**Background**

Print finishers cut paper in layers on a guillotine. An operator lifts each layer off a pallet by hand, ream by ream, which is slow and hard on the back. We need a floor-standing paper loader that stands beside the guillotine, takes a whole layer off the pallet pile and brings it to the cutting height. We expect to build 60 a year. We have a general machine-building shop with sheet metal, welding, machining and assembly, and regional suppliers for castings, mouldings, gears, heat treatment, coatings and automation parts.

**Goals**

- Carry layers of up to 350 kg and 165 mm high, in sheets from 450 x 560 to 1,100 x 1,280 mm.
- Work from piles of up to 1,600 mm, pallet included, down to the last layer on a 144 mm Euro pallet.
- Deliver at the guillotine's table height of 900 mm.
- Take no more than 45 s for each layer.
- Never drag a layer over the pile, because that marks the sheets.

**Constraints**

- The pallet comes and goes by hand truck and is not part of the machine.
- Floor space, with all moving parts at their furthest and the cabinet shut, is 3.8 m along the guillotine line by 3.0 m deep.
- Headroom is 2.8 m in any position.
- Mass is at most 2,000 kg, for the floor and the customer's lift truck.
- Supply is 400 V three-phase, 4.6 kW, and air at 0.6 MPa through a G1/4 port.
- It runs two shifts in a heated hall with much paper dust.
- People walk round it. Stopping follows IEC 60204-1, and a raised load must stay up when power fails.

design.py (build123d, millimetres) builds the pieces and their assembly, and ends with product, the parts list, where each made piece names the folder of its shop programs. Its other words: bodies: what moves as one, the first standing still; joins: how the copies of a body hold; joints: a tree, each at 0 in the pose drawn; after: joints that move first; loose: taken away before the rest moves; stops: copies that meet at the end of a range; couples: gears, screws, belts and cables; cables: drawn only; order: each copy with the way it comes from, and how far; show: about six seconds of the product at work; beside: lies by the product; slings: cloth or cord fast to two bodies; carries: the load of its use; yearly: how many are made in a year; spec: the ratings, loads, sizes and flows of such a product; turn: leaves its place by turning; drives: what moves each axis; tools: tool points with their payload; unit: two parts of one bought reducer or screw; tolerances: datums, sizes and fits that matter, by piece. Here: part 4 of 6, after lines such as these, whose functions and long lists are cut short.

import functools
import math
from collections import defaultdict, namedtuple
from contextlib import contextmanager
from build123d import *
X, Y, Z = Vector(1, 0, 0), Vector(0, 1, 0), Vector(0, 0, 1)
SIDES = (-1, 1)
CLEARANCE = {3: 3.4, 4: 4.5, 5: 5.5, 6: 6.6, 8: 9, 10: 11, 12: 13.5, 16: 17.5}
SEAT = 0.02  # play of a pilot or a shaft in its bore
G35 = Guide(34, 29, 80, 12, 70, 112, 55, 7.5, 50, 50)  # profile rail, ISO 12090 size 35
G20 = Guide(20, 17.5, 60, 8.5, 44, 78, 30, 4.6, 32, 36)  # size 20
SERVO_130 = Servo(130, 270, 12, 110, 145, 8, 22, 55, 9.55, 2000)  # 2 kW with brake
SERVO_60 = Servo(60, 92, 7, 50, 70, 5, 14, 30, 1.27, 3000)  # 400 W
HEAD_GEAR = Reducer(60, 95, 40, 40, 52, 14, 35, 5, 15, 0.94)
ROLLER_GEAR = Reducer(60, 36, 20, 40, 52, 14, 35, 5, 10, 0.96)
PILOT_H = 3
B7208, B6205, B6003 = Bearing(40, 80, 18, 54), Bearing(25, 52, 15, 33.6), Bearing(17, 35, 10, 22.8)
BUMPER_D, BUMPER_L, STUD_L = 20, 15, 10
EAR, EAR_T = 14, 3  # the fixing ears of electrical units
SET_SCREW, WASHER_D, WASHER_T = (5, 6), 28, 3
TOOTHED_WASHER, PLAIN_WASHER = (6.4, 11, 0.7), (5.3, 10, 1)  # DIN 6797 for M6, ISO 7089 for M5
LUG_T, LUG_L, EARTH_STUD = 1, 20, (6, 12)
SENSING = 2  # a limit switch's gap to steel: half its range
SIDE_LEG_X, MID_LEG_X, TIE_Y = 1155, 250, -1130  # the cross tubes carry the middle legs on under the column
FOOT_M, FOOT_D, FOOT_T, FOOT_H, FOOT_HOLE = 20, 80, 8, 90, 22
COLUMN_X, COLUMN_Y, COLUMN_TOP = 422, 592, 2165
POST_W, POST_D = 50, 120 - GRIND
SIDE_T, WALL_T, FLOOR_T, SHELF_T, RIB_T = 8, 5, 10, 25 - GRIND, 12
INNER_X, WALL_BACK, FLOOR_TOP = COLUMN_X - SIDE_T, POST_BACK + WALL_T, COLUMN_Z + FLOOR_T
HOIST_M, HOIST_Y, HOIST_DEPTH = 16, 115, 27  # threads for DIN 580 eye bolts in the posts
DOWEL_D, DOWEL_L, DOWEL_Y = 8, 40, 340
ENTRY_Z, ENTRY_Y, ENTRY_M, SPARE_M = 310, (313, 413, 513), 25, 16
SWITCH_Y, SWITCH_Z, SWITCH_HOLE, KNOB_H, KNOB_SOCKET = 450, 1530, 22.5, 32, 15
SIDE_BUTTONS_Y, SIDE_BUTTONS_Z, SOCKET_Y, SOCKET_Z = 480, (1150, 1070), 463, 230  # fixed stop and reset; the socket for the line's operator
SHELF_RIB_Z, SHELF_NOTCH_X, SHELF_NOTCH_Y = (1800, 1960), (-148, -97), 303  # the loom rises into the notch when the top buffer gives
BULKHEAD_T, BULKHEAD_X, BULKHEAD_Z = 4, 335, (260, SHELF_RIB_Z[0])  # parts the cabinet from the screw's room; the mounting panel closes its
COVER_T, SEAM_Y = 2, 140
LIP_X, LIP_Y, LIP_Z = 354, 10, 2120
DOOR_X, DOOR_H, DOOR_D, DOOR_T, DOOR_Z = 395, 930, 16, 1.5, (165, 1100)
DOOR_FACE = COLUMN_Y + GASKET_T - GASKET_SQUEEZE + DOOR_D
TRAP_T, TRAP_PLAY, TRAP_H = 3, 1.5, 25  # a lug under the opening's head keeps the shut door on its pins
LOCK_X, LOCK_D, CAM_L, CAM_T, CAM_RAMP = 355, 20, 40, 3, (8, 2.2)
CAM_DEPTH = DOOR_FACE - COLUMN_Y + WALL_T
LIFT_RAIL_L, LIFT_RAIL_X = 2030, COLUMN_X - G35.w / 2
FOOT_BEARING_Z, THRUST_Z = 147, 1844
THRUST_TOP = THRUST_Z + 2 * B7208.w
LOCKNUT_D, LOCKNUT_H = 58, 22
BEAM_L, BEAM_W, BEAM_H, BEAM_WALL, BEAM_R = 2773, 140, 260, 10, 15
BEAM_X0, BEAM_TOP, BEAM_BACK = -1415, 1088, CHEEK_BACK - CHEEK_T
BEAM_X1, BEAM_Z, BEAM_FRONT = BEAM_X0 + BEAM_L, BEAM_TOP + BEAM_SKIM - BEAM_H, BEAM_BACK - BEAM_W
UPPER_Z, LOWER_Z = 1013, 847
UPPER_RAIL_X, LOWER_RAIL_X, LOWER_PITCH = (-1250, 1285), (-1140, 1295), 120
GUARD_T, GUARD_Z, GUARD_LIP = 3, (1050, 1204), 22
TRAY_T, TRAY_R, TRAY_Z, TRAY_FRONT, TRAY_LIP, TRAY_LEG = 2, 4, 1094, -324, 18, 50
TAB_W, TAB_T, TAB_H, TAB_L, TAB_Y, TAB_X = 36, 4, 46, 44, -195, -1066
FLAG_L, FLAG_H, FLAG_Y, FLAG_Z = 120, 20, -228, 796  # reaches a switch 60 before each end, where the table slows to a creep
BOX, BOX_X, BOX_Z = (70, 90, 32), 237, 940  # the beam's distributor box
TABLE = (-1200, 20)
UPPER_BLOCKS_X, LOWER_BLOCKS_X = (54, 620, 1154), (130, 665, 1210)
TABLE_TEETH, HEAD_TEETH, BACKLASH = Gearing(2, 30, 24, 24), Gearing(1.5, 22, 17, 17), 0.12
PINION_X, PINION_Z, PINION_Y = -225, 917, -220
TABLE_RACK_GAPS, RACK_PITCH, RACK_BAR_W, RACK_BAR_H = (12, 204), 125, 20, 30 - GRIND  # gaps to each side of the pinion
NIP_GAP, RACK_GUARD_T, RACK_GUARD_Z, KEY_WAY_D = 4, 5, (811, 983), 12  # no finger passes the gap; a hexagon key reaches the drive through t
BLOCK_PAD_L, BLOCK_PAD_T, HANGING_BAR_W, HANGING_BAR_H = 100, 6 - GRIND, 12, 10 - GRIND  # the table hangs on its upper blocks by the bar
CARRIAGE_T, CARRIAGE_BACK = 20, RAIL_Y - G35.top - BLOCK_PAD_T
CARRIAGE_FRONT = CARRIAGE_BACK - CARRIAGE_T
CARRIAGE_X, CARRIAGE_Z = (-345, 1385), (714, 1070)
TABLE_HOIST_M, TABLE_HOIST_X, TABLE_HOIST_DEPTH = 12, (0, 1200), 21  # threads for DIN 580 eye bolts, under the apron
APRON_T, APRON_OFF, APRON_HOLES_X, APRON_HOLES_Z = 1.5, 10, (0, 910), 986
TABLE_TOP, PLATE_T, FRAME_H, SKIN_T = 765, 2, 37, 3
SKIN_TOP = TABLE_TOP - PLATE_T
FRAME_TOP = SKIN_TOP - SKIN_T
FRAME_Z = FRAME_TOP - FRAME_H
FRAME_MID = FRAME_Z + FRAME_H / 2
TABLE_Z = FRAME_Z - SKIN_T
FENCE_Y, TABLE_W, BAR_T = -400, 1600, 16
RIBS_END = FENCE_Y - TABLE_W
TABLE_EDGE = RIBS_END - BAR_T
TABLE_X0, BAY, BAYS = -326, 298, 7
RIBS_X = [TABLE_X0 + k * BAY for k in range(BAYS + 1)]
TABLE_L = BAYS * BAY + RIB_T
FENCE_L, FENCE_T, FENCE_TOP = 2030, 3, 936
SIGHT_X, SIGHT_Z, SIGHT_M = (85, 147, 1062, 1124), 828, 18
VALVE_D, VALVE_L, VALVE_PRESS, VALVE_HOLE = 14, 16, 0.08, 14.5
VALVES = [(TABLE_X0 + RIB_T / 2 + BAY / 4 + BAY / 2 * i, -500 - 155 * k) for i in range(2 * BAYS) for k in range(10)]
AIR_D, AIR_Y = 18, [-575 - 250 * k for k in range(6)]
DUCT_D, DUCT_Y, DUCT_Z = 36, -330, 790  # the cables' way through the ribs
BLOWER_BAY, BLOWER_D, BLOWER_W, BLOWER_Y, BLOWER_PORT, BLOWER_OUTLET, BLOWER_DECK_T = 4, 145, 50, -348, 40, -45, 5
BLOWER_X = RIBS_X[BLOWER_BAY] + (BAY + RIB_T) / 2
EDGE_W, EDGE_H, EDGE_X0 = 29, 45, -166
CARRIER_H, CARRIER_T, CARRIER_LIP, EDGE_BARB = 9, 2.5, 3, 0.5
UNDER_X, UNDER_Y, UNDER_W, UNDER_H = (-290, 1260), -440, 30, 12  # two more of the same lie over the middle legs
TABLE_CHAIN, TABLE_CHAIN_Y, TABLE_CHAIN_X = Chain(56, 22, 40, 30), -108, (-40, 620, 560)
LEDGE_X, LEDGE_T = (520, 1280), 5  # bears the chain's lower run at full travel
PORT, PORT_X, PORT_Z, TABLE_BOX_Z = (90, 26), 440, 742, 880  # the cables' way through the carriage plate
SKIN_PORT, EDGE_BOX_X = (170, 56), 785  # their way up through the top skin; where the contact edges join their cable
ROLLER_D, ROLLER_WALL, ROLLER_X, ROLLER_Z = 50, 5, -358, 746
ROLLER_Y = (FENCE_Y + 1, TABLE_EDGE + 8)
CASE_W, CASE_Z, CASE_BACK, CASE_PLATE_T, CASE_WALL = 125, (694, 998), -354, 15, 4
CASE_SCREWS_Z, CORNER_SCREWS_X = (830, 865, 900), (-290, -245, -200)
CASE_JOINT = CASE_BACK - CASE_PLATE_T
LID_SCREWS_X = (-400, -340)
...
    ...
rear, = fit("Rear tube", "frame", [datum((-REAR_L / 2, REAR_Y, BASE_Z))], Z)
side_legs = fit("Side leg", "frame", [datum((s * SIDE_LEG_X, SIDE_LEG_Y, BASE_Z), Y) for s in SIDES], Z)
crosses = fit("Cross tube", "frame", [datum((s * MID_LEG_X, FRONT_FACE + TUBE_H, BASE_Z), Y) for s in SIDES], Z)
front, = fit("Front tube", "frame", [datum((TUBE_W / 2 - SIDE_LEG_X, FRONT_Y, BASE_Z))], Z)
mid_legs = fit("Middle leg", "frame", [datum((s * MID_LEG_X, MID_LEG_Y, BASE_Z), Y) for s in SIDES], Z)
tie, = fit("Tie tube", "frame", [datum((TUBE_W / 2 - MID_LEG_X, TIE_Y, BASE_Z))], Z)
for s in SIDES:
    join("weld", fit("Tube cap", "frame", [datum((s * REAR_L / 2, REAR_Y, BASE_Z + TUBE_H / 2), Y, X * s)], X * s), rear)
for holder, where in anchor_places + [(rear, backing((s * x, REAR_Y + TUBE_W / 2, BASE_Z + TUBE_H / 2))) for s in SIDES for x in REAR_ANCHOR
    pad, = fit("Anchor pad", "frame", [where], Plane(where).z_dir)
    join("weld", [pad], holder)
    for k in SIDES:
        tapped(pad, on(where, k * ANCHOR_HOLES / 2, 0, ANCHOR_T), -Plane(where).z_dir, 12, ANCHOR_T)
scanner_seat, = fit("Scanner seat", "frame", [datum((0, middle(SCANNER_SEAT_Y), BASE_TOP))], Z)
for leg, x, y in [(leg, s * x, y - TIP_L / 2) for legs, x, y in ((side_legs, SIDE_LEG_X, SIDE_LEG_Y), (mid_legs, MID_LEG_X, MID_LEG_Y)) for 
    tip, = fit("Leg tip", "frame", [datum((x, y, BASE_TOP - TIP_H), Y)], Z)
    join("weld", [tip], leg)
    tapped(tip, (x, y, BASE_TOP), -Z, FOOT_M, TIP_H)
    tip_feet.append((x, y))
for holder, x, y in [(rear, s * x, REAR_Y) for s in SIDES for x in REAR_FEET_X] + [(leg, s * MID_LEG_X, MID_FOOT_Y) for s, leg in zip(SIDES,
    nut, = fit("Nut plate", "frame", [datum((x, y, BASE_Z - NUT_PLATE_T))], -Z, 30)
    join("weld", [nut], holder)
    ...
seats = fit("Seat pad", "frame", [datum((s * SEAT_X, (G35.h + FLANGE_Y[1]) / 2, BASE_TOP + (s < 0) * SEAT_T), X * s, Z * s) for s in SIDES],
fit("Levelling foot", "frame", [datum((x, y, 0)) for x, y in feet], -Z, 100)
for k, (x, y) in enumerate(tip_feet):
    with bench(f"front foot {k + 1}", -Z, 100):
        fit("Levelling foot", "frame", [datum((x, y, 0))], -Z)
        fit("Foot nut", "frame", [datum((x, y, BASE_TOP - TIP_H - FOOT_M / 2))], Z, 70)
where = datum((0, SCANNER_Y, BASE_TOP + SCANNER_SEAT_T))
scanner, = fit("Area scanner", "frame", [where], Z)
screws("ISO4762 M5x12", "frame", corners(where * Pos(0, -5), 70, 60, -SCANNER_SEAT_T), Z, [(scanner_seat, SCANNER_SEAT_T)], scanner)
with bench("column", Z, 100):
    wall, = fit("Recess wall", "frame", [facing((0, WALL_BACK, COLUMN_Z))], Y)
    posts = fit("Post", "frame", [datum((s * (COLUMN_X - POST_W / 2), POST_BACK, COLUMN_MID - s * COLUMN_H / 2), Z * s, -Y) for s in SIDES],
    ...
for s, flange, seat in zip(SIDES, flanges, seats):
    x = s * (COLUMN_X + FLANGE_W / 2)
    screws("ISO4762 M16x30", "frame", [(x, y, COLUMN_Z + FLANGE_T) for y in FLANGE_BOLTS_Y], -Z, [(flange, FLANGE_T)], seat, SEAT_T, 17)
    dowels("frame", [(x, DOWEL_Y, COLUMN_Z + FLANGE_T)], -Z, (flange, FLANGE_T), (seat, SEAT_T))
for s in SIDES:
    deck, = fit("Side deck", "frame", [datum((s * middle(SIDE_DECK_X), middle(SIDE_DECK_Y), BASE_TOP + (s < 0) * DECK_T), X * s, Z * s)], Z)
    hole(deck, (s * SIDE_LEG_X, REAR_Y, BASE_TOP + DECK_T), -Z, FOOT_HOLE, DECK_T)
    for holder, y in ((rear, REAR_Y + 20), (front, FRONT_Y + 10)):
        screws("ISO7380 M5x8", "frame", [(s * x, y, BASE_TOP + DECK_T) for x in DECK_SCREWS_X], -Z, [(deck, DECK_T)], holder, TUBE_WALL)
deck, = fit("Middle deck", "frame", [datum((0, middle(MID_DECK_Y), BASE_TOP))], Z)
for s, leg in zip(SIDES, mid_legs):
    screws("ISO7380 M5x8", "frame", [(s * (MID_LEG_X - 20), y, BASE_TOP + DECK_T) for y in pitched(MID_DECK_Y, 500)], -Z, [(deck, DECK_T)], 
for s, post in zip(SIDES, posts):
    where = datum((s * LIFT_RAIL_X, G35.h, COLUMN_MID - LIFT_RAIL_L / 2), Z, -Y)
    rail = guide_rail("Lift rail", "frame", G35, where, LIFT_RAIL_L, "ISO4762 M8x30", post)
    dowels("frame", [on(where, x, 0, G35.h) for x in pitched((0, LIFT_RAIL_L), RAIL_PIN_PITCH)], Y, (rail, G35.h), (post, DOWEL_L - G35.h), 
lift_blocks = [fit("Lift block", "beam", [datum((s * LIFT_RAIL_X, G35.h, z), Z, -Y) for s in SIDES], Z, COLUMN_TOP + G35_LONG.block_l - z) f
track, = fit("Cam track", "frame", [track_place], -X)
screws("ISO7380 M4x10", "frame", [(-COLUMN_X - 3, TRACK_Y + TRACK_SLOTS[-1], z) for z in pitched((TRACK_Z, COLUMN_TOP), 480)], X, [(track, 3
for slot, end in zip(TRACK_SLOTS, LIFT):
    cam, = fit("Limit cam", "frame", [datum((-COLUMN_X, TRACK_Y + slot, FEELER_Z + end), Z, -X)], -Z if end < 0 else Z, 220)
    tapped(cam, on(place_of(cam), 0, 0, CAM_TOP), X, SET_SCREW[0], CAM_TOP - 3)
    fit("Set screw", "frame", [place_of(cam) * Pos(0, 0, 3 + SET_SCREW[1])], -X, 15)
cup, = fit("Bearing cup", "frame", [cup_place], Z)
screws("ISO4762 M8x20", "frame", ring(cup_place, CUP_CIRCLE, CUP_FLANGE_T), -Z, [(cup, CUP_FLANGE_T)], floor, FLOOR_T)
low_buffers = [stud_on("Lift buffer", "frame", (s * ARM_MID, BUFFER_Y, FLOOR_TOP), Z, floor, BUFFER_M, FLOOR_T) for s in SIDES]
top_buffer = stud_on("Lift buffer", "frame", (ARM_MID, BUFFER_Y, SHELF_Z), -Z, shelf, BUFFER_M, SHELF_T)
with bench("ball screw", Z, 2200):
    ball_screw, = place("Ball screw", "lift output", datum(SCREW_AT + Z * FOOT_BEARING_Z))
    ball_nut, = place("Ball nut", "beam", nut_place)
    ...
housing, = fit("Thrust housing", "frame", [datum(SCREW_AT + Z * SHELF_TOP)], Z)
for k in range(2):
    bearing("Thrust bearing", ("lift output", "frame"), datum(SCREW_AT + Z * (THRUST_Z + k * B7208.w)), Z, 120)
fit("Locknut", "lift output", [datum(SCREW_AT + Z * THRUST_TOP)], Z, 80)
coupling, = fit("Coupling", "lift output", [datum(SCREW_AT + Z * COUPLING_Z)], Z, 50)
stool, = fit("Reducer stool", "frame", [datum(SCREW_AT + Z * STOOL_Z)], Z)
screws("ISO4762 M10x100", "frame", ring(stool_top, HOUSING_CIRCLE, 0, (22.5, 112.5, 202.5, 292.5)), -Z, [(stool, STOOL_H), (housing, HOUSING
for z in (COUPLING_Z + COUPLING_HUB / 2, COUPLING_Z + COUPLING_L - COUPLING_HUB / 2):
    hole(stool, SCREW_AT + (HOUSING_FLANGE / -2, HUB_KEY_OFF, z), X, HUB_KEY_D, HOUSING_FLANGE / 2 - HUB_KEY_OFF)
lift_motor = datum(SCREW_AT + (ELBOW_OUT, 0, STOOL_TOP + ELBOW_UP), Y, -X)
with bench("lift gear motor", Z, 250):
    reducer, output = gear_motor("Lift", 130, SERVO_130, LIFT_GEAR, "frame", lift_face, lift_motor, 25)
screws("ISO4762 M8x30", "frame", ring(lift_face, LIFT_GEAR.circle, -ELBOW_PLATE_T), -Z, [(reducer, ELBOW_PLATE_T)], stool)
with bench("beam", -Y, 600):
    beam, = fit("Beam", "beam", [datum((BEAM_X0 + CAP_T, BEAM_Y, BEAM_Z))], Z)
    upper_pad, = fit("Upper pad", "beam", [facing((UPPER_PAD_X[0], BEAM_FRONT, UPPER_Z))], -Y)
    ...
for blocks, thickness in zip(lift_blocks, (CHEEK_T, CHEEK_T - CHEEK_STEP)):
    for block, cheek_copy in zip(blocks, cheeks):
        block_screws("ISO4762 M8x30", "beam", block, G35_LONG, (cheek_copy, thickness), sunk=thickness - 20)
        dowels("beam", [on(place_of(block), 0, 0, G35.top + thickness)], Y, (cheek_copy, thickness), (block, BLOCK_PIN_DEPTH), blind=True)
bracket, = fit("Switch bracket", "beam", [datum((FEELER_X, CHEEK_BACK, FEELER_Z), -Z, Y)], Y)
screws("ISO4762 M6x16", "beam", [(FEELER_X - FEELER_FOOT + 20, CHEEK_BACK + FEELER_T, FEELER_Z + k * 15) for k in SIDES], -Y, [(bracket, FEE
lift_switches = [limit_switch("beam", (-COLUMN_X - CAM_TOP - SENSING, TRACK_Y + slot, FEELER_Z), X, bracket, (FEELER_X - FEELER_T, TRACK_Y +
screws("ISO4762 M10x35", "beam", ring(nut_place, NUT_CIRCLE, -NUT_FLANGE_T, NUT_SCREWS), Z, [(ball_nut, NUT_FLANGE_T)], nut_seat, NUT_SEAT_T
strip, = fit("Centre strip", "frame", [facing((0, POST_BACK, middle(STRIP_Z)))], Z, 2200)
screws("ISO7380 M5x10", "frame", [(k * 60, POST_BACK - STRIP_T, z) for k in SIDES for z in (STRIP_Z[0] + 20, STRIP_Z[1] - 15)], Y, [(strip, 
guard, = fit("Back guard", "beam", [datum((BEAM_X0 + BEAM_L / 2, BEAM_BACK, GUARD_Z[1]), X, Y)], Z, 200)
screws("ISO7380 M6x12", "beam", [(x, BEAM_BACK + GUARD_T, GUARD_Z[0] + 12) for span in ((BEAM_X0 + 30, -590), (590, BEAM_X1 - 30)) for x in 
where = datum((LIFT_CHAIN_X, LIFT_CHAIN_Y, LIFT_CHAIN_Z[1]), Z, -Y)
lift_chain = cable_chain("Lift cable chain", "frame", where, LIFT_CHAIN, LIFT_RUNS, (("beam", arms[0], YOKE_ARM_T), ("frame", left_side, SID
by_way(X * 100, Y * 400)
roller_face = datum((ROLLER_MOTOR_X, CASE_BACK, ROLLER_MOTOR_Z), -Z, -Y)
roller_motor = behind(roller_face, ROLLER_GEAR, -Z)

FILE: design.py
with bench("table", -Y, 300):
    skin, = fit("Table skin", "table", [datum((TABLE_X0 + TABLE_L / 2, (CARRIAGE_FRONT + TABLE_EDGE) / 2, TABLE_Z))], Z)
    carriage, = fit("Carriage plate", "table", [facing((CARRIAGE_X[0], CARRIAGE_BACK, CARRIAGE_Z[0]))], Y)
    rib_places = [datum((x + RIB_T, CARRIAGE_FRONT, FRAME_Z), -Y, -X) for x in RIBS_X[:-1]]
    ribs = fit("Nose rib", "table", rib_places[:1], Z, 300) + fit("Table rib", "table", rib_places[1:], Z, 300)
    end_bar, = fit("End bar", "table", [datum((RIBS_X[-1] + RIB_T / 2, CARRIAGE_FRONT, FRAME_Z), -Y)], Z)
    edge_bar, = fit("Edge bar", "table", [datum((TABLE_X0, RIBS_END - BAR_T / 2, FRAME_Z))], Z)
    root_bars = fit("Root bar", "table", [datum((x + RIB_T, FENCE_Y - BAR_T / 2, FRAME_Z)) for k, x in enumerate(RIBS_X[:-1]) if k != BLOWER_BAY], Z)
    blower_deck, = fit("Blower deck", "table", [datum((BLOWER_X, (CARRIAGE_FRONT + FENCE_Y - BAR_T) / 2, FRAME_TOP - BLOWER_DECK_T))], Z, 300)
    top_skin, = fit("Top skin", "table", [datum((TABLE_X0, TABLE_EDGE, FRAME_TOP))], Z, 400)
    rack_place = datum((PINION_X, CARRIAGE_BACK + RACK_BAR_H, PINION_Z + TABLE_TEETH.module * TABLE_TEETH.teeth / 2), X, Y)
    rack_bar, = fit("Rack bar", "table", [rack_place * Pos(-(TABLE_RACK_GAPS[0] + 0.5) * math.pi * TABLE_TEETH.module, -13, -RACK_BAR_H)], Y)
    block_pads = fit("Block pad", "table", [datum((at.X - BLOCK_PAD_L / 2, CARRIAGE_BACK, at.Z), X, Y) for at in (place_of(block).position for block in table_blocks)], Y)
    hanging_bar, = fit("Hanging bar", "table", [datum((UPPER_BLOCKS_X[0] - G35.along / 2, CARRIAGE_BACK + HANGING_BAR_W / 2, UPPER_Z + G35.block_w / 2 + HANGING_BAR_H), X, -Z)], Y)
    strikers = fit("Striker", "table", [datum((x, CARRIAGE_BACK, UPPER_Z), Y, X * -s) for s, x in zip(SIDES, strikers_x)], Y)
    ledge_z = BEAM_Z - 2 * TABLE_CHAIN.radius - TABLE_CHAIN.h - LEDGE_T
    ledge, = fit("Chain ledge", "table", [datum((middle(LEDGE_X), (CARRIAGE_BACK + TABLE_CHAIN_Y + TABLE_CHAIN.w / 2) / 2, ledge_z))], Y)
    flag, = fit("Switch flag", "table", [datum((TAB_X - TABLE[0], CARRIAGE_BACK, FLAG_Z - FLAG_H / 2), Y)], Y)
    rack_shield, = fit("Rack shield", "table", [datum((middle(CARRIAGE_X), (CARRIAGE_BACK + BEAM_FRONT) / 2, RACK_GUARD_Z[0] - RACK_GUARD_T))], Y)
    rack_guards = fit("Rack guard", "table", [siding((x, CARRIAGE_BACK, RACK_GUARD_Z[0])) for x in (CARRIAGE_X[0] + RACK_GUARD_T, CARRIAGE_X[1] - 2 * RACK_GUARD_T)], Y)
    webs = ribs + [end_bar]
    join("weld", webs, skin, top_skin, edge_bar)
    join("weld", ribs, carriage)
    join("weld", [edge_bar, carriage], skin, top_skin)
    for bar, k in zip(root_bars, [k for k in range(BAYS) if k != BLOWER_BAY]):
        join("weld", [bar], skin, webs[k], webs[k + 1])
    join("weld", [blower_deck], ribs[BLOWER_BAY], ribs[BLOWER_BAY + 1], carriage)
    join("weld", [rack_bar, ledge, flag, rack_shield, hanging_bar, *rack_guards, *block_pads, *strikers], carriage)
    for x in TABLE_HOIST_X:
        tapped(carriage, (x, CARRIAGE_BACK - CARRIAGE_T / 2, CARRIAGE_Z[1]), -Z, TABLE_HOIST_M, reach=TABLE_HOIST_DEPTH)
    for z in (mount_screws[2].Z, PINION_Z, mount_screws[3].Z):
        hole(carriage, (mount_screws[2].X, CARRIAGE_FRONT, z), Y, KEY_WAY_D, CARRIAGE_T)
    join("press", fit("Oval grommet", "table", [backing((PORT_X, CARRIAGE_BACK, PORT_Z))], Y, 30), carriage)
    join("press", fit("Skin grommet", "table", [datum((PORT_X, DUCT_Y, SKIN_TOP))], Z, 30), top_skin)
    table_earth = earth_point("table", (PORT_X + 36, CARRIAGE_BACK, FLAG_Z), Y, -Z, carriage)
    for x, copy in zip(RIBS_X, ribs[:BLOWER_BAY + 1]):
        grommet("table", (x + RIB_T, DUCT_Y, DUCT_Z), X, DUCT_D, (copy, RIB_T))
    for x, copy in zip(RIBS_X, ribs):
        for y in AIR_Y if x > TABLE_X0 else ():
            hole(copy, (x + RIB_T, y, FRAME_MID), -X, AIR_D, RIB_T)
    table_rack, = fit("Table rack", "table", [rack_place], Y)
    span = [s * gaps * math.pi * TABLE_TEETH.module for s, gaps in zip(SIDES, TABLE_RACK_GAPS)]
    screws("ISO4762 M6x30", "table", [on(rack_place, round(x), -13, TABLE_TEETH.width) for x in pitched(span, RACK_PITCH)], -Y, [(table_rack, TABLE_TEETH.width)], rack_bar, None, 7)

    case_place = facing((TABLE_X0 - CASE_W / 2, CASE_BACK, middle(CASE_Z)))
    with bench("roller drive", -X, 200):
        drive_plate, = fit("Drive plate", "table", [case_place], -X)
        hole(drive_plate, on(roller_face, 0, 0), -Y, 2 * ROLLER_GEAR.shaft, CASE_PLATE_T, bore=ROLLER_GEAR.pilot + 2 * TAKE_UP, bore_depth=PILOT_H + 1)
        hole(drive_plate, (ROLLER_X, CASE_JOINT, ROLLER_Z), Y, B6003.d - 6, CASE_PLATE_T, bore=B6003.d, bore_depth=POCKET_DEPTH, ream=B6003.d)
        with bench("roller gear motor", Y, 250):
            reducer, output = gear_motor("Roller", 60, SERVO_60, ROLLER_GEAR, "table", roller_face, roller_motor, 16)
        grip = 8
        for face in ring(roller_face, ROLLER_GEAR.circle, CASE_PLATE_T):
            hole(drive_plate, face, Y, 5 + 2 * TAKE_UP, CASE_PLATE_T, bore=13, bore_depth=CASE_PLATE_T - grip)
        washers = fit("Washer M5", "table", [facing(at) for at in ring(roller_face, ROLLER_GEAR.circle, grip)], -Y, 20)
        screws("ISO4762 M5x16", "table", ring(roller_face, ROLLER_GEAR.circle, grip + PLAIN_WASHER[2]), Y, [(washers[0], grip + PLAIN_WASHER[2])], reducer)
        where = datum((ROLLER_MOTOR_X, PULLEY_Y, ROLLER_MOTOR_Z), -Z, -Y)
        motor_pulley, = fit("Motor pulley", "roller output", [where], -Y, 40)
        seat = on(where, 0, ROLLER_GEAR.shaft / 2 - SEAT / 2 + SET_SCREW[1], PULLEY_W / 2)
        tapped(motor_pulley, on(where, 0, PULLEY_D / 2, PULLEY_W / 2), -Plane(where).y_dir, SET_SCREW[0], PULLEY_D / 2 - 3)
        fit("Set screw", "roller output", [Plane(seat, z_dir=Plane(where).y_dir).location], Plane(where).y_dir, 20)
        cover, = fit("Belt cover", "table", [case_place * Pos(-0.5, 0, CASE_PLATE_T)], -Y, 60)
        screws("ISO4762 M6x30", "table", corners(case_place * Pos(-8, 0), 76, size_of(CASE_Z) - 22), -Y, [(drive_plate, CASE_PLATE_T)], cover)
    screws("ISO4762 M8x30", "table", [(TABLE_X0 + RIB_T, CASE_BACK - CASE_PLATE_T / 2, z) for z in CASE_SCREWS_Z], -X, [(ribs[0], RIB_T)], drive_plate)
    with bench("roller", -Y, 1800):
        roller_tube, = fit("Roller tube", "roller", [facing((ROLLER_X, ROLLER_Y[0], ROLLER_Z))], Z)
        journals = fit("Drive journal", "roller", [datum((ROLLER_X, ROLLER_Y[0], ROLLER_Z), Z, Y)], Y) + fit("Idle journal", "roller", [facing((ROLLER_X, ROLLER_Y[1], ROLLER_Z))], -Y)
        join("weld", journals, roller_tube)
        fit("Key", "roller", [datum((ROLLER_X, ROLLER_Y[0] + KEY_Z, ROLLER_Z + PULLEY_BORE / 2 - KEY_SUNK), Y)], Z, 20)
        roller_pulley, = fit("Roller pulley", "roller", [datum((ROLLER_X, PULLEY_Y, ROLLER_Z), Z, -Y)], Y, 50)
        roller_rings = [bearing("Roller bearing", ("roller", "table"), facing((ROLLER_X, CASE_JOINT + POCKET_DEPTH, ROLLER_Z)), Y),
                        bearing("Roller bearing", ("roller", "table"), backing((ROLLER_X, TABLE_EDGE - POCKET_DEPTH, ROLLER_Z)), -Y)]
    belt, = place("Belt", "table", datum((ROLLER_X, PULLEY_Y - PULLEY_W / 2, ROLLER_Z), Vector(ROLLER_MOTOR_X - ROLLER_X, 0, ROLLER_MOTOR_Z - ROLLER_Z), -Y))
    ORDER[-1].append({"put": [belt], "in_place": "threaded"})  # it passes over the roller and slides on with the motor's pulley
    belt_lid, = fit("Belt lid", "table", [case_place * Pos(-0.5, 0, CASE_BACK - FENCE_Y - CASE_WALL)], -X, 150)
    screws("ISO10642 M4x12", "table", [(x, FENCE_Y, z) for x in LID_SCREWS_X for z in (CASE_Z[0] + 11, CASE_Z[1] - 11)], Y, [(belt_lid, CASE_WALL)], cover)
    with bench("corner", -Y, 150):
        corner, = fit("Corner block", "table", [facing((ROLLER_X, TABLE_EDGE, ROLLER_Z))], -Y)
        hole(corner, (ROLLER_X, TABLE_EDGE, ROLLER_Z), -Y, B6003.d - 7, POCKET_DEPTH + FLOAT + 2, bore=B6003.d, bore_depth=POCKET_DEPTH + FLOAT, ream=B6003.d, through=False)
        fit("Spring washer", "table", [backing((ROLLER_X, TABLE_EDGE - POCKET_DEPTH - FLOAT, ROLLER_Z))], Y, 30)
    screws("ISO4762 M8x35", "table", [(x, TABLE_EDGE - CORNER_T, FRAME_MID) for x in CORNER_SCREWS_X], Y, [(corner, CORNER_T)], edge_bar, BAR_T, 22)
    for (inner, outer), journal in zip(roller_rings, journals):
        join("press", [inner], journal)
    grommet("table", (EDGE_LEADS_X[0], TABLE_EDGE, EDGE_LEAD_Z), -Y, LEAD_HOLE, (edge_bar, BAR_T))
    where = facing((EDGE_X0, TABLE_EDGE, TABLE_TOP - EDGE_H / 2))
    carrier, = fit("Edge carrier", "table", [where], -Y)
    hole(carrier, (EDGE_LEADS_X[0], TABLE_EDGE, EDGE_LEAD_Z), -Y, PLUG_HOLE, CARRIER_T)
    screws("ISO7380 M5x10", "table", [(x, TABLE_EDGE - CARRIER_T, TABLE_TOP - EDGE_H / 2) for x in pitched((EDGE_X0, TABLE_X0 + TABLE_L), 300)], Y, [(carrier, CARRIER_T)], edge_bar)
    join("snap", fit("Safety edge", "table", [where], -Y, 30), carrier)
    grommet("table", (EDGE_LEADS_X[1], DUCT_Y, TABLE_Z), -Z, LEAD_HOLE, (skin, SKIN_T))
    for x in EDGE_LEADS_X:
        grommet("table", (x, DUCT_Y, SKIN_TOP), Z, LEAD_HOLE, (top_skin, SKIN_T), (blower_deck, BLOWER_DECK_T))
    under_places = [datum((UNDER_X[0], UNDER_Y, TABLE_Z), X, -Z), *[datum((s * MID_LEG_X, TABLE_EDGE, TABLE_Z), Y, -Z) for s in SIDES]]
    join("glue", fit("Crush edge", "table", under_places, -Z), skin)
    table_plate, = fit("Table plate", "table", [datum((TABLE_X0, TABLE_EDGE, SKIN_TOP))], Z)
    join("glue", [table_plate], top_skin)
    for x, y in VALVES:
        hole(table_plate, (x, y, TABLE_TOP), -Z, VALVE_HOLE, PLATE_T)
        hole(top_skin, (x, y, SKIN_TOP), -Z, VALVE_D, SKIN_T, ream=VALVE_D)
    join("press", fit("Air valve", "table", [datum((x, y, TABLE_TOP)) for x, y in VALVES], Z, 30), top_skin)
for block, pad in zip(table_blocks, block_pads):
    block_screws("ISO4762 M8x35", "table", block, G35, (carriage, CARRIAGE_T), (pad, BLOCK_PAD_T))
where = datum((BLOWER_X, BLOWER_Y, SKIN_TOP))
blower, = fit("Blower", "table", [where], Z, 200)
hole(top_skin, on(where, BLOWER_OUTLET, 0), -Z, BLOWER_PORT, SKIN_T)
hole(blower_deck, on(where, BLOWER_OUTLET, 0, -SKIN_T), -Z, BLOWER_PORT, BLOWER_DECK_T)
screws("ISO4762 M5x16", "table", corners(where, 176, 36, 5), -Z, [(blower, 5), (top_skin, SKIN_T)], blower_deck, BLOWER_DECK_T)
for piece, x in (("Distributor box", PORT_X), ("Edge box", EDGE_BOX_X)):
    unit_on(piece, "table", datum((x, CARRIAGE_FRONT, TABLE_BOX_Z), Z, -Y), BOX[1], carriage, None)
with bench("fence", -Y, 300):
    fence, = fit("Fence", "table", [datum((TABLE_X0 + FENCE_L / 2, FENCE_Y, FENCE_TOP), X, Y)], Z)
    for x in SIGHT_X:
        tapped(fence, (x, FENCE_Y, SIGHT_Z), Y, SIGHT_M, FENCE_T, pitch=1)
    sights = fit("Paper sensor", "table", [facing((x, FENCE_Y, SIGHT_Z)) for x in SIGHT_X[1::2]], Y, 20)
    fit("Sensor nut", "table", [backing((x, FENCE_Y + FENCE_T, SIGHT_Z)) for x in SIGHT_X[1::2]], Y, 60)
by_way(Z * 5, Y * -300)
for x, copy in zip(RIBS_X, ribs):
    screws("ISO7380 M5x12", "table", [(x + RIB_T / 2, FENCE_Y + 45, FENCE_TOP)], -Z, [(fence, FENCE_T)], copy)
APRON_Y = CARRIAGE_FRONT - APRON_OFF - APRON_T
apron, = fit("Carriage apron", "table", [datum((middle(CARRIAGE_X), APRON_Y, CARRIAGE_Z[1] + APRON_T), X, Y)], Z)
screws("ISO7380 M4x10", "table", [(x, CARRIAGE_BACK - CARRIAGE_T / 2 + 2, CARRIAGE_Z[1] + APRON_T) for x in pitched(CARRIAGE_X, 380)], -Z, [(apron, APRON_T)], carriage)
for x in APRON_HOLES_X:
    hole(apron, (x, APRON_Y, APRON_HOLES_Z), Y, 10, APRON_T)
TABLE_RUNS = (TABLE_CHAIN_X[1] - TABLE_CHAIN_X[2], TABLE_CHAIN_X[1] - TABLE_CHAIN_X[0])
where = backing((TABLE_CHAIN_X[1], TABLE_CHAIN_Y, BEAM_Z - TABLE_CHAIN.radius - TABLE_CHAIN.h / 2))
table_chain = cable_chain("Table cable chain", "beam", where, TABLE_CHAIN, TABLE_RUNS, (("table", ledge, LEDGE_T), ("beam", beam, BEAM_WALL)))
tray, = fit("Chain tray", "beam", [datum((BEAM_X0, BEAM_FRONT, TRAY_Z))], Z)
screws("ISO7380 M5x10", "beam", [(x, BEAM_FRONT - TRAY_T, RISER_Z) for x in pitched((BEAM_X0, BEAM_X1), 385)], Y, [(tray, TRAY_T)], beam, BEAM_WALL)
for x in RISERS_X:
    grommet("beam", (x, BEAM_FRONT - TRAY_T, RISER_Z), -Y, RISER_D, (tray, TRAY_T), (beam, BEAM_WALL))

# ---------------------------------------------------------------- head carriage and arm
head_blocks = [fit("Head block", "head", [datum((x, y, BEAM_TOP)) for y in HEAD_RAILS_Y], X, BEAM_X1 - x) for x in HEAD_BLOCKS_X]
head_face = datum((HEAD_PINION_X, HEAD_PINION_Y, SLEDGE_Z + SLEDGE_FLOOR), -Y, -Z)
head_motor = behind(head_face, HEAD_GEAR, -Y)
ARM_NODES = [(ARM_X + i * ARM_GRID / 2, ARM_Z + k * 1.5 * ARM_GRID) for i in SIDES for k in SIDES]
with bench("head carriage", Z, 300):
    sledge, = fit("Head carriage", "head", [datum((middle(SLEDGE_X), middle(SLEDGE_Y), SLEDGE_Z))], Z)
    upright, = fit("Upright", "head", [facing((middle(UPRIGHT_X), SLEDGE_Y[0], (SLEDGE_Z + UPRIGHT_TOP) / 2))], -Y)
    screws("ISO4762 M8x30", "head", [(ARM_X + k * 30, UPRIGHT_FRONT, SLEDGE_Z + SLEDGE_T / 2) for k in (-1, 0, 1)], Y, [(upright, UPRIGHT_T)], sledge, sunk=9)
    for x in KNEES_X:
        knee, = fit("Knee", "head", [siding((x - KNEE_T / 2, SLEDGE_Y[0], SLEDGE_TOP))], Z, 250)
        screws("ISO4762 M6x25", "head", [(x, UPRIGHT_FRONT, z) for z in KNEE_SCREWS_Z], Y, [(upright, UPRIGHT_T)], knee, sunk=7)
        screws("ISO4762 M6x25", "head", [(x, SLEDGE_Y[0] + y, SLEDGE_Z) for y in (35, KNEE_L - 25)], Z, [(sledge, SLEDGE_T)], knee, sunk=7)
    hole(sledge, (HEAD_PINION_X, HEAD_PINION_Y, SLEDGE_TOP), -Z, HEAD_GEAR.pilot, SLEDGE_T - SLEDGE_FLOOR + PILOT_H + 1, bore=HEAD_GEAR.d + 1, bore_depth=SLEDGE_T - SLEDGE_FLOOR, ream=HEAD_GEAR.pilot, through=False)
    hole(sledge, on(head_face, 0, 0, PILOT_H + 1), -Z, HUB_D + 2, SLEDGE_FLOOR - PILOT_H - 1)
    with bench("head gear motor", Z, 100):
        reducer, output = gear_motor("Head", 60, SERVO_60, HEAD_GEAR, "head", head_face, head_motor, 16)
    screws("ISO10642 M5x20", "head", ring(head_face, HEAD_GEAR.circle, SLEDGE_FLOOR), Z, [(sledge, SLEDGE_FLOOR)], reducer)
    where = datum((HEAD_PINION_X, HEAD_PINION_Y, SLEDGE_Z - HUB_L), -Y, -Z)
    head_pinion, = fit("Head pinion", "head output", [where], -Z, 40)
    tapped(head_pinion, on(where, 0, HUB_D / 2, -HUB_L / 2), -Plane(where).y_dir, SET_SCREW[0], HUB_D / 2 - 3)
    fit("Set screw", "head output", [Plane(on(where, 0, HEAD_GEAR.shaft / 2 - SEAT / 2 + SET_SCREW[1], -HUB_L / 2), z_dir=Plane(where).y_dir).location], Plane(where).y_dir, 20)
    nip_guard, = fit("Nip guard", "head", [siding((NIP_GUARD_X, NIP_GUARD_Y[0], SLEDGE_Z))], -Z, 40)
    screws("ISO4762 M4x30", "head", [(NIP_GUARD_X + NIP_GUARD_T / 2, y, SLEDGE_TOP) for y in NIP_SCREWS_Y], -Z, [(sledge, SLEDGE_T)], nip_guard)
    arm, = fit("Arm", "head", [facing((ARM_X, UPRIGHT_FRONT, ARM_Z))], -Y)
    screws("ISO4762 M10x45", "head", [(x, SLEDGE_Y[0], z) for x, z in ARM_NODES], -Y, [(upright, UPRIGHT_T)], arm)
    grommet("head", (ARM_X, SLEDGE_Y[0], ARM_Z), Y, 40, (upright, UPRIGHT_T))
    head_earth = earth_point("head", (ARM_X + 50, UPRIGHT_FRONT + UPRIGHT_T / 2, UPRIGHT_TOP), Z, -Y, upright)
    hole(arm, (ARM_X, HEAD_Y + ARM_OUTLET, ARM_Z + ARM_H / 2), -Z, 18, 20)
for block in sum(head_blocks, []):
    block_screws("ISO4762 M5x16", "head", block, G20, (sledge, SLEDGE_T), sunk=10)
head_bumpers, head_switches = [], []
for s, x, block_x, end in zip(SIDES, SLEDGE_X, HEAD_BLOCKS_X, HEAD):
    where = datum((x + end + s * BUMPER_L, HEAD_STOP_Y, BEAM_TOP), X * s)
    stop, = fit("Head stop", "beam", [where], Z)
    screws("ISO4762 M6x50", "beam", [on(where, HEAD_STOP_L / 2, k * (HEAD_STOP_W / 2 - 8), HEAD_STOP_H) for k in SIDES], -Z, [(stop, HEAD_STOP_H)], beam, BEAM_WALL, 8)
    head_bumpers.append(stud_on("Bumper", "beam", on(where, 0, 0, HEAD_STOP_UP), X * -s, stop, 6))
    at = block_x + end + s * HEAD_SWITCH_OUT
    head_switches.append(limit_switch("beam", (at, HEAD_RAILS_Y[0] + G20.block_w / 2 + SENSING, HEAD_SWITCH_Z), -Y, guard, (at, BEAM_BACK + GUARD_T, HEAD_SWITCH_Z), GUARD_T))
    grommet("beam", (at, BEAM_BACK, HEAD_LEAD_Z), Y, PLUG_HOLE, (beam, BEAM_WALL))
hanger, = fit("Chain hanger", "head", [datum((middle(HANGER_X), SLEDGE_Y[0] + HANGER_T, CHAIN_TOP + HANGER_T), -X, -Y)], Z)
screws("ISO4762 M5x20", "head", [(0, UPRIGHT_FRONT, z) for z in KNEE_SCREWS_Z[1:]], Y, [(upright, UPRIGHT_T)], hanger, HANGER_T, 5)
HEAD_RUNS = (HEAD_CHAIN_X[0] - HEAD_CHAIN_X[1], HEAD_CHAIN_X[2] - HEAD_CHAIN_X[1])
where = facing((HEAD_CHAIN_X[1], HEAD_CHAIN_Y, CHAIN_TOP - HEAD_CHAIN.radius - HEAD_CHAIN.h / 2))
head_chain = cable_chain("Head cable chain", "beam", where, HEAD_CHAIN, HEAD_RUNS, (("beam", tray, TRAY_T), ("head", hanger, HANGER_T)))

# ---------------------------------------------------------------- gripper head: a blade on a lifting slide, and a jaw that clamps onto it
nut_places = [datum((ARM_FACE, HEAD_Y + i * (BACK_W[0] / 2 - 17), ARM_Z + k * 1.5 * ARM_GRID), Y, X) for i in (1, -1) for k in SIDES]
slot_nuts = fit("Slot nut", "head", nut_places[:2], -Y, 550) + fit("Slot nut", "head", nut_places[2:], -Y, 250)
stroke_face = datum((BAR_X, HEAD_Y, BACK_Z[0] + SHOE_T), X, -Z)
clamp_face = datum((CLAMP_X, HEAD_Y, CRADLE_Z + CRADLE_T), X, -Z)
BARS_Y = [HEAD_Y + s * BAR_Y for s in SIDES]

with bench("gripper", -X, 300):
    with bench("slide", Z, 100):
        sole, = fit("Sole", "slide", [datum((BAR_X, HEAD_Y, SOLE_Z), Y)], Z)
        bars = fit("Slide bar", "slide", [datum((BAR_FRONT, y, SOLE_Z + SOLE_T), Z, X) for y in BARS_Y], Z)
        for y, bar in zip(BARS_Y, bars):
            screws("ISO10642 M10x30", "slide", [(BAR_X, y, SOLE_Z)], Z, [(sole, SOLE_T)], bar)
            guide_rail("Stroke rail", "slide", G20, datum((BAR_BACK, y, STROKE_RAIL_Z[0]), Z, X), size_of(STROKE_RAIL_Z), "ISO4762 M5x16", bar, BAR_D)
            guide_rail("Jaw rail", "slide", G20, datum((BAR_FRONT, y, JAW_RAIL_Z[0]), Z, -X), size_of(JAW_RAIL_Z), "ISO4762 M5x16", bar, BAR_D)
        blade, = fit("Blade", "slide", [datum((BLADE_X[0], HEAD_Y, BLADE_Z))], -Z)
        screws("ISO10642 M6x20", "slide", corners(datum((BAR_X, HEAD_Y, BLADE_Z)), 32, 130), Z, [(blade, BLADE_T)], sole, SOLE_T)
        tapped(sole, (BAR_X, HEAD_Y, SOLE_Z + SOLE_T), -Z, JOINT_STUD, SOLE_T)
        fit("Floating joint", "slide", [datum((BAR_X, HEAD_Y, SOLE_Z + SOLE_T))], Z)
        jaw_blocks = fit("Jaw block", "jaw", [datum((BAR_FRONT, y, JAW_BLOCK_Z), Z, -X) for y in BARS_Y], Z, 250)
        stroke_blocks = sum([fit("Stroke block", "head", [datum((BAR_BACK, y, z), Z, X) for y in BARS_Y], Z, 300) for z in STROKE_BLOCKS_Z], [])
        with bench("jaw", -X, 100):
            jaw, = fit("Jaw", "jaw", [datum((middle(JAW_X), HEAD_Y, JAW_Z))], Z)
            web, = fit("Jaw web", "jaw", [siding((JAW_BACK - JAW_WEB_T, HEAD_Y, JAW_Z + JAW_T + JAW_WEB_H / 2))], Z)
            screws("ISO10642 M5x20", "jaw", [(JAW_BACK - JAW_WEB_T / 2, y, JAW_Z) for y in row(*BARS_Y, 4)], Z, [(jaw, JAW_T)], web)
            grip, = fit("Grip pad", "jaw", [datum((middle(GRIP_X), HEAD_Y, JAW_Z - GRIP_T))], -Z)
            join("glue", [grip], jaw)
            rod_block, = fit("Rod block", "jaw", [datum((CLAMP_X, HEAD_Y, JAW_Z + JAW_T))], Z)
            tapped(rod_block, (CLAMP_X, HEAD_Y, ROD_BLOCK_TOP), -Z, CLAMP_RAM.thread, ROD_BLOCK[2], pitch=1.25)
            screws("ISO4762 M6x16", "jaw", [(CLAMP_X, HEAD_Y + k * 20, ROD_BLOCK_TOP) for k in SIDES], -Z, [(rod_block, ROD_BLOCK[2])], jaw, JAW_T, 7)
        for block in jaw_blocks:
            block_screws("ISO4762 M5x16", "jaw", block, G20, (web, JAW_WEB_T))
        with bench("clamp cylinder", Z, 600):
            cradle, = fit("Cylinder cradle", "slide", [datum((CLAMP_X, HEAD_Y, CRADLE_Z))], Z)
            hole(cradle, (CLAMP_X, HEAD_Y, CRADLE_Z), Z, CLAMP_RAM.rod + 6, CRADLE_T)
            clamp_ram = place("Clamp cylinder", "slide", clamp_face) + place("Clamp piston", "jaw", clamp_face * Pos(0, 0, CLAMP[0] - CLAMP_RAM.cap))
            step(clamp_ram, Z, 300)
            screws("ISO4762 M6x16", "slide", corners(clamp_face, CLAMP_RAM.holes, CLAMP_RAM.holes, CRADLE_T), Z, [(cradle, CRADLE_T)], clamp_ram[0])
            fit("Clamp rod nut", "jaw", [datum((CLAMP_X, HEAD_Y, ROD_BLOCK_TOP))], -Z, 30)
        for s, y, bar in zip(SIDES, BARS_Y, bars):
            screws("ISO4762 M6x16", "slide", [(BAR_X, y + s * (BAR_W / 2 + CRADLE_T), z) for z in CRADLE_SCREWS_Z], Y * -s, [(cradle, CRADLE_T)], bar, BAR_W)
    with bench("stroke cylinder", Z, 700):
        shoe, = fit("Cylinder shoe", "head", [datum((SHOE_X0, HEAD_Y, BACK_Z[0]))], Z)
        hole(shoe, on(stroke_face, 0, 0), -Z, STROKE_PILOT, SHOE_T, ream=STROKE_PILOT)
        stroke_ram = place("Stroke cylinder", "head", stroke_face) + place("Stroke piston", "slide", stroke_face * Pos(0, 0, STROKE[0] - STROKE_RAM.cap))
        step(stroke_ram, Z, 320)
        rod_lock, = fit("Rod lock", "head", [stroke_face * Pos(0, 0, SHOE_T)], -Z, 320)  # its screws' play lets it centre on the rod
        screws("ISO4762 M8x100", "head", corners(stroke_face, STROKE_RAM.holes, STROKE_RAM.holes, SHOE_T + ROD_LOCK_H), Z, [(rod_lock, ROD_LOCK_H), (shoe, SHOE_T)], stroke_ram[0], sunk=10)
        fit("Stroke rod nut", "slide", [datum((BAR_X, HEAD_Y, SOLE_Z + SOLE_T + JOINT_L))], -Z, 40)
    back, = fit("Back plate", "head", [siding((BACK_FACE, HEAD_Y, BACK_Z[0]))], X)
    for block in stroke_blocks:
        block_screws("ISO4762 M5x12", "head", block, G20, (back, BACK_T), sunk=6)
    screws("ISO4762 M8x30", "head", [(ARM_FACE, HEAD_Y + k * (SHOE_W / 2 - 11), BACK_Z[0] + SHOE_T / 2) for k in SIDES], -X, [(back, BACK_T)], shoe)
    roof, = fit("Hood roof", "head", [datum((middle(ROOF_X), HEAD_Y, ROOF_Z))], Z)
    screws("ISO10642 M6x25", "head", [(BACK_FACE + BACK_T / 2, HEAD_Y + k * 40, ROOF_Z + ROOF_T) for k in SIDES], -Z, [(roof, ROOF_T)], back)
    stays = []
    for y in (HEAD_Y + s * (HOOD_W / 2 - HOOD_T - STAY_W / 2) for s in SIDES):
        stays += fit("Hood stay", "head", [datum((BACK_FACE, y, ARM_Z - STAY_H / 2), -X)], -X, 300)
        screws("ISO10642 M6x25", "head", [(ARM_FACE, y, ARM_Z)], -X, [(back, BACK_T)], stays[-1])
    valves = unit_on("Valve terminal", "head", datum((ARM_FACE, HEAD_Y, VALVE_Z), Z, X), VALVE_TERMINAL[1], back, BACK_T)
    for y in (-HOSE_Y, 0, HOSE_Y):
        hole(back, (ARM_FACE, HEAD_Y + y, VALVE_Z), -X, 30 if y else LEAD_HOLE, BACK_T)
    hole(back, (ARM_FACE, HEAD_Y - ROD_LOCK_HOSE[0], ROD_LOCK_HOSE[1]), -X, LEAD_HOLE, BACK_T)
for nut in slot_nuts:
    screws("ISO4762 M8x22", "head", [on(place_of(nut), 0, 0, -BACK_T)], X, [(back, BACK_T)], nut, SLOT_DEPTH)
with bench("hood", -X, 300):
    hood, = fit("Hood", "head", [siding((HOOD_X[0], HEAD_Y, HOOD_Z[0]))], X)
    eye, = fit("Pile sensor", "head", [siding((HOOD_X[0] + HOOD_T, HEAD_Y, EYE_Z))], X)
    screws("ISO7380 M4x8", "head", [(HOOD_X[0], HEAD_Y + k * EYE_HOLES / 2, EYE_Z) for k in SIDES], X, [(hood, HOOD_T)], eye)
screws("ISO7380 M5x10", "head", corners(datum((middle(HOOD_X), HEAD_Y, HOOD_Z[1])), 80, 90), -Z, [(hood, HOOD_T)], roof, ROOF_T)
screws("ISO7380 M5x12", "head", [(middle(HOOD_X), HEAD_Y + HOOD_W / 2, ARM_Z)], -Y, [(hood, HOOD_T)], stays[1])
box_place = facing((ARM_X, ARM_TIP, ARM_Z))
station, = fit("Button box", "head", [box_place], -Y)
screws("ISO4762 M8x20", "head", [(x, ARM_TIP - STATION_WALL, z) for x, z in ARM_NODES[::3]], Y, [(station, STATION_WALL)], arm)
hole(station, on(box_place, 0, 0), -Y, 25, STATION_WALL)
with bench("buttons", -Y, 150):
    lid, = fit("Button lid", "head", [box_place * Pos(0, 0, STATION_D)], -Y)
    for piece, up in zip(("Stop button", "Start button"), BUTTON_UP):
        push_button(piece, "head", box_place * Pos(0, up, STATION_D + STATION_LID), lid, STATION_LID)
screws("ISO4762 M4x12", "head", corners(box_place, ARM_W - 13, ARM_H - 13, STATION_D + STATION_LID), Y, [(lid, STATION_LID)], station, sunk=4)

# ---------------------------------------------------------------- cabinet, covers and doors
column_earth = earth_point("frame", (-EARTH_X, PANEL_FACE + 80, FLOOR_TOP), Z, -Y, floor, FLOOR_T, travel=COLUMN_TOP)
filter_on("Filter fan", datum((FAN_X, FAN_Y, FLOOR_TOP)), floor, FLOOR_T)
grommet("frame", (SCANNER_LEAD_X, FIELD_Y, FLOOR_TOP), Z, PLUG_HOLE, (floor, FLOOR_T))
join("press", fit("Loom seal", "frame", [datum((LEGS_X[0], PANEL_BACK, LOOM_Z), Z, Y)], Y, 20), bulkhead)
for which in SIDES:
    at = on(lift_motor, *plug_at(SERVO_130, which))
    grommet("frame", (at.X, PANEL_BACK, at.Z), Y, PLUG_HOLE - 1, (bulkhead, BULKHEAD_T))
with bench("mounting panel", Z, COLUMN_TOP):
    panel, = fit("Mounting panel", "frame", [backing((0, PANEL_BACK, middle(PANEL_Z)))], Y)
    for axis, (x, w, d) in DRIVES.items():
        unit_on(DRIVE_PIECES[axis], "frame", backing((x, PANEL_FACE, DRIVES_Z)), DRIVE_H, panel, PANEL_T)
    unit_on("Braking resistor", "frame", datum((RESISTOR_X, PANEL_FACE, RESISTOR_Z), Z, Y), RESISTOR[1], panel, PANEL_T)
    filter_on("Outlet filter", backing((OUTLET_X, PANEL_FACE, OUTLET_Z)), panel, PANEL_T)
    din_rails = fit("DIN rail", "frame", [backing((0, PANEL_FACE, z)) for z in DIN_Z], Y)
    for z, rail in zip(DIN_Z, din_rails):
        screws("ISO7380 M5x8", "frame", [(x, PANEL_FACE + 1, z) for x in pitched((-DIN_L / 2, DIN_L / 2), 280)], -Y, [(rail, 1)], panel, PANEL_T)
    for piece, module in MODULES.items():
        join("snap", fit(piece, "frame", [backing((module.x, PANEL_FACE, DIN_Z[module.row]))], Y, 20), din_rails[module.row])
    panel_earth = earth_point("frame", (EARTH_X, PANEL_FACE, EARTH_Z), Y, -Z, panel, PANEL_T)
by_way(Y * 10, Z * COLUMN_TOP)
screws("ISO4762 M5x10", "frame", [(s * (PANEL_X - 17), PANEL_FACE, z) for s in SIDES for z in row(PANEL_Z[0] + 17, SHELF_RIB_Z[0] - 28, 5)], -Y, [(panel, PANEL_T)], bulkhead, BULKHEAD_T)
for s, side in zip(SIDES, (left_side, right_side)):
    for y, piece in zip(ENTRY_Y, ("Blanking plug",) * 3 if s < 0 else ("Blanking plug", "Air inlet", "Cable gland")):
        tapped(side, (s * COLUMN_X, y, ENTRY_Z), X * -s, SPARE_M if piece == "Blanking plug" else ENTRY_M, SIDE_T, pitch=1.5)
        fit(piece, "frame", [datum((s * COLUMN_X, y, ENTRY_Z), Y, X * s)], X * s, 20)
tapped(right_side, (COLUMN_X, SOCKET_Y, SOCKET_Z), -X, ENTRY_M, SIDE_T, pitch=1.5)
fit("Panel socket", "frame", [siding((COLUMN_X, SOCKET_Y, SOCKET_Z))], X, 20)
for piece, z in zip(("Stop button", "Reset button"), SIDE_BUTTONS_Z):
    push_button(piece, "frame", siding((COLUMN_X, SIDE_BUTTONS_Y, z)), right_side, SIDE_T)
air_place = siding((COLUMN_X, AIR_UNIT_Y, AIR_UNIT_Z))
air_unit, = fit("Air unit", "frame", [air_place], X)
screws("ISO4762 M5x10", "frame", [on(air_place, k * 50, 20 + EAR, EAR_T) for k in SIDES], -X, [(air_unit, EAR_T)], right_side, SIDE_T)
grommet("frame", (COLUMN_X, FIELD_Y, AIR_LEAD_Z), X, LEAD_HOLE + 1, (right_side, SIDE_T))
main_switch, = fit("Main switch", "frame", [siding((INNER_X, SWITCH_Y, SWITCH_Z))], -X, 40)
dial, = fit("Switch plate", "frame", [siding((COLUMN_X, SWITCH_Y, SWITCH_Z))], X, 40)
hole(right_side, (COLUMN_X, SWITCH_Y, SWITCH_Z), -X, SWITCH_HOLE, SIDE_T)
hole(dial, (COLUMN_X + 5, SWITCH_Y, SWITCH_Z), -X, 12, 5)
screws("ISO7380 M4x20", "frame", corners(place_of(dial), 48, 48, 5), -X, [(dial, 5), (right_side, SIDE_T)], main_switch)
knob, = fit("Switch knob", "frame", [siding((COLUMN_X + 5, SWITCH_Y, SWITCH_Z))], X, 40)  # it turns a quarter on the switch's spindle; drawn fixed
screws("ISO4762 M3x12", "frame", [on(place_of(knob), 0, 0, KNOB_H)], -X, [(knob, KNOB_H - KNOB_SOCKET)], main_switch, sunk=10)
top_cover, = fit("Top cover", "frame", [datum((0, (SEAM_Y + COLUMN_Y) / 2, COLUMN_TOP))], Z)
front_cap, = fit("Front cap", "frame", [datum((0, LIP_Y, COLUMN_TOP))], Z)
for s, side, post in zip(SIDES, (left_side, right_side), posts):
    screws("ISO7380 M4x10", "frame", [(s * (COLUMN_X - SIDE_T / 2), y, COLUMN_TOP + COVER_T) for y in (SEAM_Y + 50, COLUMN_Y - 40)], -Z, [(top_cover, COVER_T)], side)
    screws("ISO7380 M4x10", "frame", [(s * (COLUMN_X - POST_W / 2), (G35.h + SEAM_Y) / 2, COLUMN_TOP + COVER_T)], -Z, [(front_cap, COVER_T)], post)
    hole(front_cap, (s * (COLUMN_X - POST_W / 2), HOIST_Y, COLUMN_TOP + COVER_T), -Z, CLEARANCE[HOIST_M], COVER_T)
DOORS, door_earths = ("lower", "upper"), []
for name, z, hinges in zip(DOORS, DOOR_Z, hinge_places):
    where = facing((LOCK_X, DOOR_FACE, z + DOOR_H / 2))
    join("glue", fit("Door gasket", "frame", [backing((0, COLUMN_Y, z + DOOR_H / 2))], Y, 20), door_frame)
    with bench(f"{name} door", Z, 30):
        door, = fit("Door", f"{name} door", [facing((0, DOOR_FACE, z + DOOR_H / 2))], Y)
        join("weld", fit("Hinge socket", f"{name} door", hinges, -X, 30), door)
        join("weld", fit("Door lug", f"{name} door", [datum((TRAP_T / 2, DOOR_FACE - DOOR_T, z + DOOR_H - DOOR_T), -Y, -X)], -Y, 30), door)
        hole(door, on(where, 0, 0), -Y, LOCK_D + 0.2, DOOR_T)
        door_earths.append(earth_point(f"{name} door", (-LOCK_X, DOOR_FACE - DOOR_T, z + DOOR_H / 2), -Y, -Z, door, DOOR_T, stud=True))
        join("glue", fit("Cable tie", f"{name} door", [facing((-LOCK_X, DOOR_FACE - DOOR_T, door_earths[-1].Z - TIE_DOWN))], -Y, 20), door)
        lock = place("Lock body", f"{name} door", where) + place("Lock spindle", f"{name} lock", where)
        step(lock, Y, 40)
        fit("Lock nut", f"{name} door", [where * Pos(0, 0, DOOR_T)], -Y, 40)
        fit("Lock cam", f"{name} lock", [where * Pos(0, 0, CAM_DEPTH)], -Y, 20)
        tapped(lock[1], on(where, 0, 0, CAM_DEPTH + CAM_T), Y, 6, reach=8)
        fit("Button screw M6x10", f"{name} lock", [where * Pos(0, 0, CAM_DEPTH + CAM_T)], -Y, 20)
    by_way(Z * 30, Y * 150)
    ORDER[-1][-1]["turn"] = {"at": list(hinges[0].position), "axis": list(Z), "angle": 90}  # it is hung open

# ---------------------------------------------------------------- the work
pallet, = fit("Pallet", "pallet", [datum((PILE_EDGE - PALLET_L / 2, PILE_Y, 0))], -X, 1200)
pile, = fit("Paper pile", "pallet", [datum((PILE_EDGE - SHEET_L / 2, PILE_Y, PALLET_H))], -X, 1200)
layer, = fit("Paper layer", "layer", [datum((PILE_EDGE - SHEET_L / 2, PILE_Y, PICK_Z))], -X, 1200)


# ================================================================ what each piece is
for name in ("Rear tube", "Front tube", "Side leg", "Middle leg", "Cross tube", "Tie tube"):
    made(name, S355, WHITE)
for name in ("Tube cap", "Leg tip", "Nut plate", "Anchor pad", "Seat pad", "Scanner seat", "Side deck", "Middle deck",
             "Post", "Left side", "Right side", "Door frame", "Floor plate", "Shelf", "Shelf rib", "Bulkhead", "Foot flange", "Door lug"):
    made(name, S235, WHITE)
for name in ("Recess wall", "Left cheek", "Right cheek", "Yoke plate", "Yoke arm", "Yoke tie", "Nut seat", "Beam cap", "Upper pad", "Lower pad", "Table skin", "Top skin", "Drive plate"):
    made(name, S235, GREY)
for name in ("Beam", "Carriage plate", "Nose rib", "Table rib", "End bar", "Edge bar", "Root bar", "Blower deck", "Rack bar", "Rack guard", "Rack shield", "Chain ledge", "Switch flag",
             "Block pad", "Hanging bar", "Striker"):
    made(name, S355, GREY)
for name in ("Top cover", "Front cap", "Door", "Hood"):
    made(name, DC01, WHITE)
for name in ("Back guard", "Chain tray", "Carriage apron"):
    made(name, DC01, GREY)
for name in ("Table stop", "Head stop", "Switch tab", "Switch bracket", "Reducer mount", "Chain hanger", "Nip guard", "Slide bar", "Sole", "Cylinder cradle", "Rod block"):
    made(name, S235, "zinc steel")
for name in ("Table plate", "Roller tube", "Drive journal", "Idle journal", "Blade", "Jaw"):
    made(name, S355, "chrome")
for name in ("Thrust housing", "Bearing cup"):
    made(name, C45, DARK)
for name in ("Table pinion", "Head pinion"):
    made(name, "case-hardening steel 16MnCr5", STEEL)
for name in ("Reducer stool", "Head carriage", "Upright", "Knee", "Back plate", "Cylinder shoe", "Jaw web", "Hood roof", "Hood stay"):
    made(name, ALU, ALUMINIUM)
made("Centre strip", S235, BLACK)
made("Fence", DC01, BLACK)
made("Corner block", S235, ORANGE)
made("Belt cover", ALU, GREY)
made("Belt lid", ALU, GREY)
made("Arm", "aluminium 6063-T6", ALUMINIUM)
made("Cam track", "aluminium 6063-T6", BLACK)
made("Mounting panel", "galvanised steel DX51D", "zinc steel")
made("Grip pad", "rubber NBR", "black rubber")

PLASTIC, PALE = "#2b2b2d plastic", "#b9b8bb plastic"
for axis, size, span in (("Lift", 35, (0, LIFT_RAIL_L)), ("Upper", 35, UPPER_RAIL_X), ("Lower", 35, LOWER_RAIL_X), ("Head", 20, HEAD_RAIL_X), ("Stroke", 20, STROKE_RAIL_Z), ("Jaw", 20, JAW_RAIL_Z)):
    sold_as = f"profile rail linear guide, size {size}, rail {size_of(span)} long, with {'long heavy-load' if axis == 'Lift' else 'standard'} sealed ball blocks"
    bought(f"{axis} rail", sold_as, material="steel")
    bought(f"{axis} block", sold_as, grams=1900 if axis == "Lift" else 1450 if size == 35 else 300)
for size, sold_as, grams in ((130, "AC servo motor 400 V 2 kW, 9.55 N m, 2000 rpm, with 24 V spring brake of 20 N m and absolute encoder", (8200, 2300)),
                             (80, "AC servo motor 230 V 750 W, 2.39 N m, 3000 rpm, with 24 V spring brake of 3.2 N m and encoder", (2600, 700)),
                             (60, "AC servo motor 230 V 400 W, 1.27 N m, 3000 rpm, with encoder", (850, 300))):
    bought(f"Servo {size}", sold_as, GREY if size == 60 else BLACK, grams[0])
    bought(f"Servo {size} rotor", sold_as, STEEL, grams[1])
for axis, sold_as, grams in (("Lift", "right-angle planetary reducer, size 115, 3:1", (7500, 1300, 3200)), ("Table", "planetary reducer, size 80, 25:1", (1500, 300, 800)),
                             ("Head", "planetary reducer, size 60, 15:1", (900, 150, 450)), ("Roller", "planetary reducer, size 60, 10:1", (550, 150, 200))):
    for part_name, finish, weight in zip(("reducer", "reducer input", "reducer output"), (ALUMINIUM, STEEL, STEEL), grams):
        bought(f"{axis} {part_name}", sold_as + ", with clamp hub", finish, weight)
for name, sold_as in (("Foot bearing", "BEARING 6205"), ("Roller bearing", "BEARING 6003"), ("Thrust bearing", "angular contact ball bearing 7208 B, sealed, universally matched")):
    bought(name + " inner ring", sold_as)
    bought(name + " outer ring", sold_as)
BALL_SCREW = "ball screw 50 x 10 with machined ends, flange nut, wipers and safety nut"
bought("Ball screw", BALL_SCREW, material="steel", threads=[thread(B7208.bore, Z * (THRUST_TOP - FOOT_BEARING_Z), Z * (THRUST_TOP + LOCKNUT_H + 2 - FOOT_BEARING_Z), pitch=1.5)])
bought("Ball nut", BALL_SCREW, material="steel")
bought("Locknut", "precision locknut M40 x 1.5 with axial locking screws", DARK, threads=[thread(B7208.bore, Z * 0, Z * LOCKNUT_H, False, 1.5)])
bought("Circlip", "circlip DIN 471 25 x 1.2", DARK)
bought("Coupling", "backlash-free jaw coupling, size 24, 60 N m rated and 120 peak, keyed clamp hubs 25 / 25", ALUMINIUM, 420)
bought("Dowel", f"ISO2338 {DOWEL_D}x{DOWEL_L}")
bought("Set screw", "ISO4026 M%dx%d" % SET_SCREW, DARK)
bought("Switch nut", "ISO4035 M12x1", "zinc steel")
bought("Sensor nut", "locknut M18 x 1", "zinc steel", threads=[thread(SIGHT_M, Z * 0, Z * SIGHT_M / 2, False, 1)])
bought("Lock nut", "ISO4035 M20x1.5", "zinc steel")
bought("Foot nut", "ISO4035 M20", "zinc steel")
bought("Stroke rod nut", "ISO4035 M16x1.5", "zinc steel")
bought("Clamp rod nut", "ISO4035 M10x1.25", "zinc steel")
bought("Earth nut", "ISO4032 M6", "zinc steel")

bought("Earth stud", "STUD M%dx%d" % EARTH_STUD, "zinc steel")
bought("Washer M5", "ISO7089 M5", "zinc steel")
bought("End washer", "shaft end washer 6.6 x 28 x 3", DARK)
bought("Key", "parallel key DIN 6885 A 6 x 6 x 16")
bought("Spring washer", "bearing preload spring washer 34.5 x 29 x 0.5, 5 high when free", DARK, material="spring steel", flexible=True)
bought("Grease nipple", "grease nipple DIN 71412 M6 on a banjo for a 4 mm line", "zinc steel", threads=[thread(6, Z * 0, Z * -STUD_L)])
bought("Hand-hole cap", "square snap-in cap 100 x 100 for a hole of 80 in a wall of 10", PLASTIC, material="LDPE")
bought("Slot nut", "T-slot nut, slot 8, M8", "zinc steel")
bought("Levelling foot", "levelling foot M20, pad 80", DARK, threads=[thread(FOOT_M, Z * FOOT_T, Z * FOOT_H)])
